Joiners, metalworkers and welders need a small G-clamp to hold two pieces together while glue sets, a hole is drilled or a joint is tacked. One hand holds the work while the other closes the clamp, first quickly and then hard. The clamp must then stay tight by itself until someone releases it.

It lives in toolboxes and damp workshops, gets dropped, and is oiled now and then at best. Work faces are not always parallel, and the clamp should not twist or scuff the work as it tightens. People will overpull it. It may then bend, but nothing may snap or fly off. No part may come loose in normal use.

This is a cheap tool, sold on price beside many others, so cost matters a great deal. We expect to sell 20,000 a year of this one size. It mates with no other product. The choice of processes and suppliers is open.

| Need | Target or limit |
|---|---|
| Opening | 0 to at least 75 mm |
| Reach, from the edge of the work to the clamping axis | at least 35 mm |
| Clamping force on parallel faces | at least 4 kN |
| Hand pull for that force | at most 110 N, one hand |
| Holding | no creep back when left |
| Work faces out of parallel | lies flat up to 10°; reduced force allowed |
| Closing from 75 mm | at most 35 turns |
| Room needed round the clamping axis, also while tightening | at most 75 mm radius |
| Mass | at most 0.6 kg |
| Overpull of 250 N | may bend, must not break |

**Design reasoning**

## What the force does to a C

I rate the clamp at 4.5 kN, an eighth above the brief. The force runs through screw, pad, work and fixed jaw, and returns through the frame. The frame's spine stands beside that line, so it is bent as well as stretched, and the bending governs. Reach makes it worse, and the 75 mm radius limits how deep the spine can be.

I put the spine's inner edge 44 mm from the screw axis and make the spine 24.3 mm deep at its middle. Its back is then 68.4 mm out, with the casting seam.

| Spine section, 24.3 mm deep, for about 200 MPa | Area | Result |
|---|---|---|
| Plain rectangle, 13.8 mm thick | 335 mm² | about 30 % more iron in the spine, paid for in mass and cost |
| I-section: 5 mm inner rim, 8 mm web, 4 mm outer rim | about 258 mm² | chosen |

Working for the I-section: 4,500 N × 55 mm ≈ 250 N m. With a second moment of about 15,600 mm⁴ that gives 180 MPa of bending, plus 17 MPa of direct tension. The stretched inner rim is the thicker one. The frame is 17 mm thick at the window and slopes to about 13 mm at the back.

## Corners against reach

The inside corners carry the highest stress. Square corners would keep the full 44 mm of reach right up to the jaw, but they would concentrate that stress. I round them to R13, deepen the spine by 3 mm toward each, and back them with diagonal ribs 5.5 mm wide. I estimate 275 MPa there at 4.5 kN, still to be tested. The price is reach: 38.4 mm beside the anvil.

This stress rules out ordinary grey iron, which breaks at about 250 MPa. Forged steel would be tougher, but its dies and trimming suit a dearer tool. Ductile iron EN-GJS-700-2, with a proof stress of 420 MPa, leaves a margin of about 1.5 as cast.

## A pitch between two standard ones

The screw must close quickly and still lock. I take 0.10 as the lowest friction, which on 15° flanks is a friction angle of 5.9°.

| 12 mm trapezoidal thread | Turns for 75 mm | Lead angle | Verdict |
|---|---|---|---|
| 2 mm pitch | 37.5 | 3.3° | too slow |
| 3 mm pitch | 25 | 5.2° | locks by only 0.7° |
| 2.5 mm pitch | 30 | 4.1° | chosen |

Tap and gauges must be made to order, which 20,000 clamps a year can carry. At 75 mm of opening six full turns are still engaged between the countersinks of the 18.5 mm boss. The screw's crests are rounded, so the flanks meet over about 0.7 mm of depth, and the pressure is 4,500 / (6 × π × 10.7 × 0.7) ≈ 32 MPa.

## A handle that is long only when needed

A fixed 79 mm crossbar gives one hand a lever of about 36 mm. At 110 N and a friction of 0.12 that makes about 3.1 kN, which is too little. At a friction of 0.15, 4 kN needs a lever of 54 mm, so a fixed bar would be about 115 mm long and would need clear room on both sides.

I let the 79 mm bar slide. Centred, it spins with a finger. Pushed over until a knob meets the screw head, it puts the other knob's centre 64 mm from the axis and its end at 67.5 mm, inside the limit. At 100 N this gives 6.4 N m.

The screw needs 5.5 mm × tan(lead angle + friction angle) of torque per newton, plus about 1.5 mm × friction at its tip. So 4 kN takes 79 N at a friction of 0.12 and 93 N at 0.15.

The handle is also meant as the overload fuse. At 100 N the 6 mm rod carries 5,950 N mm / 21.2 mm³ ≈ 280 MPa where it leaves the head. Soft wire with a proof stress of 320 MPa begins to bend near 115 N. That is at most 6.6 kN at the pad, and I estimate that the frame's corners yield from 6.9 kN. That margin is under 5 %, and the rod goes on loading the frame until it folds near 195 N, so it warns but does not spare the frame. Wire of 500 MPa would hold to about 178 N, or 10 kN, and the frame would go first. Harder wire must therefore not be substituted.

## A pad that stands still

A bare screw tip would turn on the work and scuff it. The screw ends instead in a 7.5 mm ball inside a loose pad. The ball rubs at a radius of about 1.5 mm and the 16 mm foot grips at about 5 mm, so the foot stays put. The pad tilts 13.4° before its lip meets the 5 mm neck.

The neck carries 4,500 / 19.6 ≈ 230 MPa against a proof stress of 500. The lip's mouth is 6.4 mm, so it catches the ball by 0.55 mm a side. It only pulls the pad back and carries no clamping load.

The pad could also be the open stop, but a hard pull would then hang on the lip and could tear the pad off. The stop is instead the end of the screw's thread, upset to 13 mm once it is through the boss. It seats in the boss's 90° countersink. It lies 14.4 mm behind the pad's face, so a gap of 85 mm would open only 70.6 mm. The gap is therefore 91 mm and opens 76.6 mm.

## Four pieces and how they are made

| Piece | Material | Process | What it asks of the shape |
|---|---|---|---|
| Frame | ductile iron, powder coated | green-sand casting without cores; anvil milled, boss drilled and tapped | parting on the mid-plane, 2° draft, open pockets with 25° walls, rounded edges |
| Screw | C45 drawn bar, zinc plated, greased | turned, threaded and parted off on one lathe; cross-drilled; end of the thread upset at assembly | nothing turned above the 12 mm bar; a thread run-out |
| Handle | C10C wire, zinc plated | cold headed; second knob upset at assembly | knobs formed from the rod's own metal |
| Pad | C10C, zinc plated | cold formed with its socket open; lip closed at assembly | no undercut in the blank; a thin, soft lip |

The solid boss is heavier than the arm that feeds it, so it gets its own riser in the mould. The inside corners get chills. Chills can leave hard carbides, so a corner of the first castings must be sectioned.

No finished parts are bought in; the shop starts from bar, wire and iron.

## Order of assembly

1. Gauge the thread of the coated frame.
2. Put the handle through the screw head and upset its second knob.
3. Run the greased screw through the boss from outside, ball first. The ball passes the 10 mm bore. Once the end of the thread is through, grip the thread behind it in split jaws and upset the end to 13 mm with a hollow punch over the ball.
4. Hold the pad on the anvil, because its 16 mm foot cannot pass the boss, and run the ball into it.
5. Close the lip, then check travel and swivel.

## Check against the brief

| Target | Verdict |
|---|---|
| Opening 75 mm | Met: 76.6 mm, where the end of the thread seats in the boss |
| Reach 35 mm | Met: 38.4 mm beside the anvil, 43.9 mm at mid-spine |
| 4 kN | Met by calculation, rated 4.5 kN; corners to be proof loaded |
| Pull 110 N | Met at a friction of 0.12 to 0.15: 79 to 93 N. Missed dry: about 116 N at a friction of 0.2. Oil would not last in the damp, so the thread and ball are greased. A test must show that this keeps the friction between 0.10 and 0.16 (98 N) when nobody tends the clamp |
| No creep back | Met down to a friction of 0.10: 4.1° against 5.9° |
| Lies flat to 10° | Met: 13.4° |
| 35 turns | Met: 30 |
| 75 mm radius | Met: 68.4 mm at the spine, 67.5 mm at the handle's end |
| 0.6 kg | Met: about 0.53 kg, though above the 440 g listed for such clamps |
| 250 N overpull | Not shown for the frame's corners, and to be tested: the handle should fold near 195 N |
| Low cost | Not costed: all four pieces must be priced before release |
| Damp and knocks | To be tested, also that lip and knobs keep every part on |

Weak spots, all still open:

- **Overpull.** On a very well greased thread, folding the handle can put 11 kN on the clamp. That leaves the frame sprung and squashes the neck, which yields at 9.8 kN. My estimate for the corners rises to about 670 MPa, against a tensile strength of 700, so they could crack. Deeper corners must be worked out.
- **Tapered work.** The side force bends the screw. At 10° on thin work its core yields from about 2.6 kN, which a 100 N pull exceeds. The buyer must choose between a thicker screw and a marked limit.
- **Timber.** At 4 kN the pad presses with about 23 MPa and dents wood, so it needs a packing piece. I have to ask the buyer whether to supply one.
- **Open stop.** A 100 N pull against it drives the upset end into its seat with up to 3.5 kN. On some 14 mm² that is about 250 MPa. Before the handle folds it can reach 6.7 kN, or about 480 MPa, above the iron's proof stress of 420. The upset end and its seat need more area. A test must show that the stop holds this, and that the drawn steel does not crack as it is upset.

For the buyer: I will not release the clamp until the corners and the stop are reworked, the choice for tapered work is made, all four pieces are priced, and every test named above is passed.

design.py (build123d, millimetres) builds the pieces and their assembly, and ends with product, the parts list, where each made piece names the folder of its shop programs. Its other words: bodies: what moves as one, the first standing still; joints: a tree, each at 0 in the pose drawn; after: joints that move first; holds_by: the pair that keeps a setting, or hand, or load; lifted: off the floor for this move; stops: copies that meet at the end of a range; order: each copy with the way it comes from, and how far; show: about six seconds of the product at work; set: formed after fitting; yearly: how many are made in a year; spec: the ratings, loads, sizes and flows of such a product; lead: screwed in along its way.

FILE: design.py
"""G-clamp, 75 mm: cast frame, screw with a ball tip, sliding handle and swivel pad."""
from math import acos, atan, atan2, cos, degrees, hypot, radians, sin, sqrt, tan

from build123d import *


# Frame. X is the screw's axis, from the inner face of the boss; Z = 0 is the parting plane.
THICK, DRAFT, EDGE_R, BLEND_R = 17, 2, 1.5, 2
SLOPE, CROWN_Y, CROWN_R = 5, 22, 10               # the sides fall away from the window, and from this line toward boss and nose
THROAT, SPAN, INNER_R = 44, 94.5, 13              # the window inside the C
HAUNCH_L, HAUNCH_H, HAUNCH_R = 22, 3, 60
ROOT, ELBOW = (-15, 0), (-24, 63.5)               # outer edge of the boss arm
HEEL, NOSE = (110, 64), (98.5, -10.5)             # outer edge of the jaw arm
BACK_R, JAW_R, CORNER_R = 493, 66, 28
INNER_RIM, OUTER_RIM, RIB = 5, 4, 5.5
WEB, POCKET_DRAFT = 8, 25
POCKET_STARTS = (0, 11.5), (SPAN, 5.5)            # next to the boss, next to the anvil
POCKET_INNER_R, POCKET_OUTER_R, POCKET_END_R = 7, 4.5, 3
SEAM_W, SEAM_H, SEAM_SLOPE = 1.4, 0.1, 25         # what fettling leaves of the parting line
BOSS_D, BOSS_L = 20, 18.5
GAP = 91                                          # from the boss to the anvil's face
ANVIL_W, ANVIL_T, ANVIL_SLOPE = 19.5, 8, 10
ANVIL_TIP, ANVIL_CORNER, ANVIL_HEEL = -12.5, -9, 9.5
ANVIL_TIP_R, ANVIL_HEEL_R, ANVIL_EDGE_R = 5.5, 3, 1

# Thread: right hand, the flanks and diameters of ISO 2904 Tr12x2 at the maker's own pitch, fit 7H/7e. Its lead angle of 4.1 degrees locks it.
THREAD_D, PITCH, FLANK = 12, 2.5, 15
CORE_D, ROOT_W, CREST_R = 9.5, 0.9, 0.45          # this root leaves 0.2 of play on the pitch diameter, for the zinc
NUT_BORE, NUT_MOUTH = 10, 13                      # tapped right through the boss; the inner countersink is the seat of the screw's stop

# Screw. Z runs from the end of the head to the ball.
HEAD_D, HEAD_L, HEAD_CHAMFER = 11, 15, 0.6
HOLE_D, HOLE_Z = 6.3, 8
THREAD_L, RUN_OUT, TIP_CHAMFER = 43 * PITCH, 2 * PITCH, 1
NECK_D, NECK_R = 5, 1.2
BALL_D, NECK_L = 7.5, 6                           # the ball, and its centre from the shoulder
CENTRE_D = 2                                      # a 60 degree centre hole in the ball, which holds grease
SHOULDER_Z = HEAD_L + THREAD_L
BALL_Z = SHOULDER_Z + NECK_L
TIP_Z = BALL_Z + BALL_D / 2
STOP_D, STOP_L = NUT_MOUTH, 0.5                   # the end of the thread, upset once it is through the boss
STOP_Z = SHOULDER_Z - TIP_CHAMFER

# Handle. Z runs along it, from its middle.
ROD_D, HANDLE_L = 6, 79
KNOB_D, KNOB_SPACING, KNOB_R = 8, 72, 0.5

# Pad. Z runs from the working face to the lip.
FOOT_D, FOOT_H, PAD_H, PAD_R = 16, 1.5, 10, 0.5   # a solid foot with a flat face
COLLAR_D, WAIST_R = 9.6, 1                        # the collar leaves a wall of 0.95 round the socket
SOCKET_D, MOUTH_D, FLOOR = 7.7, 6.4, 3.6          # the socket, with its lip closed behind the ball
LIP_D = sqrt(COLLAR_D**2 - SOCKET_D**2 + MOUTH_D**2)  # the lip keeps its ring area as it is closed
WAIST_Z = FOOT_H + (FOOT_D - COLLAR_D) / 2        # the flare is a 90 degree cone
PIVOT_Z = FLOOR + BALL_D / 2

LEAN, AXIS_Z = 2, BOSS_D / 2
HANDLE_TURN, HANDLE_SHIFT = 6, -1.5
BALL_X = GAP - PIVOT_Z
SCREW_X = BALL_X - BALL_Z
SCREW_AT = Rot(X=HANDLE_TURN) * Location((SCREW_X, 0, 0), (0, 90, 0))
HANDLE_WAY = [0, cos(radians(HANDLE_TURN - LEAN)), sin(radians(HANDLE_TURN - LEAN))]

# Travel: the screw until its stop seats in the boss's countersink, the handle from knob to knob, the pad until its lip meets the neck.
STROKE = SCREW_X + STOP_Z
OPEN = -360 * STROKE / PITCH
SLIDE = (KNOB_SPACING - HEAD_D - sqrt(KNOB_D**2 - HOLE_D**2)) / 2
TILT = degrees(acos(NECK_D / 2 / hypot(MOUTH_D / 2, PAD_H - PIVOT_Z)) - atan2(PAD_H - PIVOT_Z, MOUTH_D / 2))

# Rating: 100 N on the slid-out handle gives 6.4 N m, and 4.5 kN at the pad with thread and ball greased. On thin work the screw bears this on faces that slope up to 5 degrees.
HAND_N, RATED_NM, RATED_N = 100, 6.4, 4500


def thread_groove(root_r, z, cone=0):
    """One turn of the groove from z upward, with the rounding of both crests; on a cone it runs out."""
    depth = (THREAD_D - CORE_D) / 2 + 0.05
    mouth = ROOT_W / 2 + depth * tan(radians(FLANK))
    half = [(0, ROOT_W / 2), (depth, mouth), (depth, mouth + 0.4), (depth + 0.2, mouth + 0.4)]
    with BuildPart() as groove:
        with BuildSketch(Plane.XZ) as section:
            with Locations((root_r, z)):
                Polygon(*[(r, -w) for r, w in half], *half[::-1], align=None)
            fillet(section.vertices().group_by(Axis.X)[1].sort_by(Axis.Y)[1:3], CREST_R)
        sweep(path=Edge.make_helix(PITCH / cos(radians(cone)), PITCH, root_r, (0, 0, z), angle=cone), is_frenet=True)
    return groove.part


def frame_outline():
    with BuildSketch() as outline:
        with BuildLine():
            Polyline(ELBOW, ROOT, (0, 0), (0, THROAT - HAUNCH_H), (HAUNCH_L, THROAT),
                     (SPAN - HAUNCH_L, THROAT), (SPAN, THROAT - HAUNCH_H), (SPAN, NOSE[1]), NOSE)
            RadiusArc(NOSE, HEEL, -JAW_R)
            RadiusArc(HEEL, ELBOW, -BACK_R)
        make_face()
        fillet(outline.vertices().group_by(Axis.Y)[3], HAUNCH_R)
        fillet(outline.vertices().group_by(Axis.Y)[2], INNER_R)
        fillet(outline.vertices().sort_by(Axis.Y)[-2:], CORNER_R)
    return outline.sketch


def frame_pockets():
    """Three pockets between the rims, parted by a diagonal rib at each corner."""
    with BuildSketch() as pockets:
        offset(frame_outline(), -OUTER_RIM)
        with Locations((SPAN / 2, 0)):
            window = Rectangle(SPAN + 2 * INNER_RIM, 2 * (THROAT + INNER_RIM), mode=Mode.SUBTRACT)
        with Locations(Location((0, THROAT), 135), Location((SPAN, THROAT), 45)):
            ribs = Rectangle(THROAT, RIB, align=(Align.MIN, Align.CENTER), mode=Mode.SUBTRACT)
        with Locations(*POCKET_STARTS):
            Rectangle(SPAN / 2, THROAT, align=(Align.CENTER, Align.MAX), mode=Mode.SUBTRACT)
        fillet([v for v in pockets.vertices() if ribs.distance_to(v) < 0.01 < window.distance_to(v)], POCKET_OUTER_R)
        fillet([v for v in pockets.vertices() if ribs.distance_to(v) + window.distance_to(v) < 0.01], POCKET_INNER_R)
        fillet(pockets.vertices().sort_by(Axis.Y)[:4], POCKET_END_R)
    return pockets.sketch


def half_boss():
    """A barrel with drafted ends, the inner one flush with the arm."""
    with BuildPart() as boss:
        with BuildSketch():
            Rectangle(BOSS_L, 2 * BOSS_D, align=(Align.MAX, Align.CENTER))
        extrude(amount=BOSS_D, taper=DRAFT)
        Cylinder(BOSS_D / 2, 2 * BOSS_L, rotation=(0, 90, 0), mode=Mode.INTERSECT)
        fillet(boss.faces().sort_by(Axis.X)[0].edges().sort_by(Axis.Z)[1:], EDGE_R)
    return boss.part


def half_anvil():
    """A plate with a rounded tip and a sloping back, wider than the arm."""
    top, slope = ANVIL_W / 2, tan(radians(DRAFT))
    with BuildPart() as anvil:
        with BuildSketch(Plane.YZ.offset(GAP)) as face:  # a flat, milled face
            with BuildLine():
                Polyline((ANVIL_TIP, 0), (ANVIL_HEEL, 0), (ANVIL_HEEL - top * slope, top), (ANVIL_CORNER, top))
                TangentArc((ANVIL_TIP, 0), (ANVIL_CORNER, top), tangent=(slope, 1))
            make_face()
            tip_corner, heel_corner = face.vertices().group_by(Axis.Y)[-1].sort_by(Axis.X)
            fillet(tip_corner, ANVIL_TIP_R)
            fillet(heel_corner, ANVIL_HEEL_R)
        extrude(amount=ANVIL_T)
        draft(anvil.faces().sort_by(Axis.X)[-1], Plane.XY, ANVIL_SLOPE)
        fillet(anvil.faces().sort_by(Axis.X)[-1].edges().sort_by(Axis.Z)[1:], EDGE_R)
        fillet(anvil.faces().sort_by(Axis.X)[0].edges().sort_by(Axis.Z)[1:], ANVIL_EDGE_R)
    return anvil.part


def crown():
    """The room under one side of the frame: highest at the inner rim, which carries the tension."""
    with BuildPart() as room:
        with BuildSketch():
            with Locations((SPAN / 2, (CROWN_Y + THROAT) / 2)):
                RectangleRounded(SPAN, THROAT - CROWN_Y, CROWN_R)
            offset(amount=THICK / 2 / tan(radians(SLOPE)))
        extrude(amount=THICK / 2 + 0.5, taper=90 - SLOPE)
    return room.part


def seam():
    """A low ridge round the parting, which ends short of the stop's seat."""
    with BuildPart() as ridge:
        with BuildSketch():
            offset(frame_outline(), SEAM_H, kind=Kind.INTERSECTION)
            Circle(BOSS_D / 2, mode=Mode.SUBTRACT)
        extrude(amount=SEAM_W / 2)
        draft(ridge.faces().sort_by(Axis.Z)[1:-1], Plane.XY, SEAM_SLOPE)
        mirror(about=Plane.XY)
    return ridge.part


def edge_pair(part, x, y, z):
    """The edge at a point, and its twin across the parting."""
    return [part.edges().sort_by_distance((x, y, side * z))[0] for side in (1, -1)]


def frame_casting():
    """The frame with its boss still solid."""
    top, floor = THICK / 2, WEB / 2
    pockets, anvil = frame_pockets(), half_anvil()
    with BuildPart() as frame:
        extrude(frame_outline(), top + 0.5)
        draft(frame.faces().sort_by(Axis.Z)[1:-1], Plane.XY, DRAFT)
        extrude(Plane.XY.offset(floor) * pockets, top, mode=Mode.SUBTRACT)
        draft(frame.faces().filter_by_position(Axis.Z, floor + 1, top), Plane.XY.offset(top - 1), POCKET_DRAFT)
        fillet(frame.edges().filter_by_position(Axis.Z, floor - 0.1, floor + 0.1), EDGE_R)  # pocket floors
        add(crown(), mode=Mode.INTERSECT)
        fillet([e for e in frame.edges(Select.NEW) if pockets.distance_to((e @ 0.5).project_to_plane(Plane.XY)) < 1], EDGE_R)  # pocket lips
        fillet(frame.edges().sort_by_distance((SPAN / 2, 2 * THROAT, 2 * THICK))[0], EDGE_R)  # outer rim
        add(half_boss())
        mirror(about=Plane.XY)  # the underside has the same pockets
        fillet(edge_pair(frame, -BOSS_L / 2, sqrt(BOSS_D**2 - THICK**2) / 2, top), BLEND_R)  # boss into its arm
        fillet(edge_pair(frame, SPAN / 2, THROAT, top), EDGE_R)  # inner rim, on round the boss
        add(anvil + anvil.mirror(Plane.XY))
        fillet(edge_pair(frame, GAP + ANVIL_T, 0, top - 1), BLEND_R)  # anvil into its arm
        add(seam())
    return frame.part


def make_frame():
    """The tapped thread is drawn plain, at its major diameter."""
    with BuildPart() as frame:
        add(frame_casting())
        with Locations(Plane.YZ, Plane((-BOSS_L, 0, 0), z_dir=(-1, 0, 0))):
            CounterSinkHole(THREAD_D / 2, NUT_MOUTH / 2, BOSS_L, 90)
    return frame.part


def screw_profile():
    """Half section before threading: head, run-out cone, shank, shoulder, neck and ball."""
    ball_r, neck_r, crest_r, head_r = BALL_D / 2, NECK_D / 2, THREAD_D / 2, HEAD_D / 2
    nape = (neck_r, BALL_Z - sqrt(ball_r**2 - neck_r**2))
    with BuildSketch() as profile:
        with BuildLine():
            Polyline((0, TIP_Z), (0, 0), (head_r - HEAD_CHAMFER, 0), (head_r, HEAD_CHAMFER), (head_r, HEAD_L),
                     (crest_r, HEAD_L + RUN_OUT), (crest_r, SHOULDER_Z - TIP_CHAMFER), (crest_r - TIP_CHAMFER, SHOULDER_Z),
                     (neck_r, SHOULDER_Z), nape)
            ThreePointArc(nape, (ball_r, BALL_Z), (0, TIP_Z))
        make_face()
        fillet(profile.vertices().group_by(Axis.X)[1], NECK_R)
    return profile.sketch


def make_screw():
    # The shop's dies roll no trapezoidal form, so the thread is cut and its crests are rounded like rolled ones
    climb = (HEAD_D - CORE_D) / 2 / RUN_OUT
    run_out = [thread_groove(HEAD_D / 2 - climb * z, HEAD_L + z, -degrees(atan(climb))) for z in (0, PITCH)]
    turn = thread_groove(CORE_D / 2, HEAD_L + RUN_OUT)
    turns = [Pos(Z=k * PITCH) * turn for k in range(round((THREAD_L - RUN_OUT) / PITCH) + 1)]
    with BuildPart() as screw:
        revolve(Plane.XZ * screw_profile(), Axis.Z)
        for groove in run_out + turns:
            add(groove, mode=Mode.SUBTRACT)
        with BuildSketch(Plane.XZ):  # the stop, a 90 degree cone like its seat, which also closes the last groove
            Polygon((0, STOP_Z - STOP_D / 2), (STOP_D / 2, STOP_Z), (STOP_D / 2, STOP_Z + STOP_L), (0, STOP_Z + STOP_L), align=None)
        revolve(axis=Axis.Z)
        with Locations(Plane.XZ.shift_origin((0, 0, HOLE_Z))):
            Hole(HOLE_D / 2)
        with Locations((0, 0, TIP_Z)):
            Cone(0, CENTRE_D / 2, CENTRE_D * cos(radians(30)), align=(Align.CENTER, Align.CENTER, Align.MAX), mode=Mode.SUBTRACT)
    return screw.part


def make_handle():
    """Both knobs are upset from the rod, the second after it is put through the screw."""
    with BuildPart() as handle:
        with BuildSketch(Plane.XZ) as profile:
            Rectangle(ROD_D, KNOB_SPACING)
            with GridLocations(0, KNOB_SPACING, 1, 2):
                Circle(KNOB_D / 2)
            Rectangle(KNOB_D, HANDLE_L, align=(Align.MIN, Align.CENTER), mode=Mode.INTERSECT)
            fillet(profile.vertices().group_by(Axis.X)[-1], KNOB_R)
        revolve(axis=Axis.Z)
    return handle.part


def pad_profile(lip_d=LIP_D, mouth_d=MOUTH_D):
    """Half section: foot, flare, collar, lip and socket."""
    with BuildSketch() as profile:
        Polygon((0, 0), (FOOT_D / 2, 0), (FOOT_D / 2, FOOT_H), (COLLAR_D / 2, WAIST_Z), (COLLAR_D / 2, PIVOT_Z), (lip_d / 2, PAD_H), (0, PAD_H), align=None)
        fillet([v for v in profile.vertices() if v.X > 0 and not WAIST_Z - 0.1 < v.Y < PIVOT_Z + 0.1], PAD_R)
        fillet(profile.vertices().sort_by_distance((COLLAR_D / 2, WAIST_Z))[0], WAIST_R)
        with Locations((0, FLOOR + SOCKET_D / 2)):
            Circle(SOCKET_D / 2, mode=Mode.SUBTRACT)
            Rectangle(mouth_d, PAD_H, align=(Align.CENTER, Align.MIN), mode=Mode.SUBTRACT)
    return profile.sketch


def make_pad():
    with BuildPart() as pad:
        revolve(Plane.XZ * pad_profile(), Axis.Z)
    return pad.part


if __name__ == "__main__":
    lying = Location((0, 0, AXIS_Z), (-LEAN, 0, 0))
    assembly = Compound(children=[
        lying * make_frame(),  # Frame-1
        lying * SCREW_AT * make_screw(),  # Screw-1
        lying * SCREW_AT * Location((0, HANDLE_SHIFT, HOLE_Z), (-90, 0, 0)) * make_handle(),  # Handle-1
        lying * Location((GAP, 0, 0), (0, -90, 0)) * make_pad(),  # Pad-1
    ])

product = {
    "name": "G-clamp, 75 mm",
    "yearly": 20000,
    "pieces": {
        # Pearlitic as cast, EN-GJS-700-2, proof stress 420 MPa. At the rating the spine carries 205 MPa and the inside corners 275; they yield from 6.9 kN.
        "Frame": {"folder": "frame", "material": "ductile iron", "finish": "#fa6419 paint",
                  "threads": [{"male": False, "d": THREAD_D, "pitch": PITCH, "from": [-BOSS_L, 0, 0], "to": [0, 0, 0]}]},
        # Bright bar as drawn, with a proof stress of 500 MPa or more; greased after plating. The end of its thread is upset once it is through the frame.
        "Screw": {"folder": "screw", "material": "steel C45", "finish": "zinc steel",
                  "threads": [{"male": True, "d": THREAD_D, "pitch": PITCH, "from": [0, 0, HEAD_L + RUN_OUT], "to": [0, 0, STOP_Z]}], "set": True},
        # Lightly drawn wire, proof stress about 320 MPa and no harder: it bends from 116 N (5.1 to 6.7 kN at the pad), before the frame yields.
        "Handle": {"folder": "handle", "material": "cold-heading steel C10C", "finish": "zinc steel", "set": True},
        "Pad": {"folder": "pad", "material": "cold-heading steel C10C", "finish": "zinc steel", "set": True},
    },
    "bodies": {"frame": ["Frame-1"], "screw": ["Screw-1"], "handle": ["Handle-1"], "pad": ["Pad-1"]},
    "joints": [
        {"name": "screw", "type": "screw", "on": "frame", "moves": "screw", "at": [0, 0, AXIS_Z], "axis": [1, 0, 0],
         "pitch": PITCH, "range": [OPEN, 0], "lifted": True},
        {"name": "handle", "type": "turn-slide", "on": "screw", "moves": "handle", "at": [SCREW_X + HOLE_Z, 0, AXIS_Z], "axis": HANDLE_WAY,
         "range": [-SLIDE - HANDLE_SHIFT, SLIDE - HANDLE_SHIFT], "holds_by": "hand"},
        {"name": "pad", "type": "ball", "on": "screw", "moves": "pad", "at": [BALL_X, 0, AXIS_Z], "axis": [1, 0, 0],
         "range": [-TILT, TILT], "after": {"screw": -4 * 360}, "holds_by": "load"},
    ],
    "stops": [
        {"joint": "screw", "at": 0, "between": ["Pad-1", "Frame-1"]},
        {"joint": "screw", "at": OPEN, "between": ["Screw-1", "Frame-1"]},
        {"joint": "handle.slide", "at": -SLIDE - HANDLE_SHIFT, "between": ["Handle-1", "Screw-1"]},
        {"joint": "handle.slide", "at": SLIDE - HANDLE_SHIFT, "between": ["Handle-1", "Screw-1"]},
    ],
    "order": [
        {"put": ["Frame-1"]},
        {"put": ["Pad-1"], "from": [0, -1, 0], "travel": 30},
        {"group": "spindle", "steps": [{"put": ["Screw-1"]}, {"put": ["Handle-1"], "from": HANDLE_WAY, "travel": HANDLE_L}]},
        {"put": ["@spindle"], "from": [-1, 0, 0], "travel": THREAD_L, "lead": PITCH, "at": [0, 0, AXIS_Z]},
    ],
    "show": [
        {"move": {"screw": -17 * 360}, "seconds": 2.2},
        {"move": {"pad.tilt": 13}, "seconds": 0.4},
        {"move": {"pad.tilt": 0}, "seconds": 0.4},
        {"move": {"screw": -360}, "seconds": 2.2},
        {"move": {"handle.slide": 29}, "seconds": 0.4},
        {"move": {"screw": 0}, "seconds": 0.8},
    ],
    "spec": {"size": [165, None, None], "grams": 440,
             "loads": [{"on": "Pad-1", "newtons": RATED_N, "way": [-1, 0, 0], "at": [GAP, 0, AXIS_Z]},
                       {"on": "Frame-1", "newtons": RATED_N, "way": [1, 0, 0], "at": [GAP, 0, AXIS_Z]},
                       {"on": "Handle-1", "newtons": HAND_N, "way": [0, 0, -1]},
                       {"joint": "screw", "newton_metres": RATED_NM}]},
}
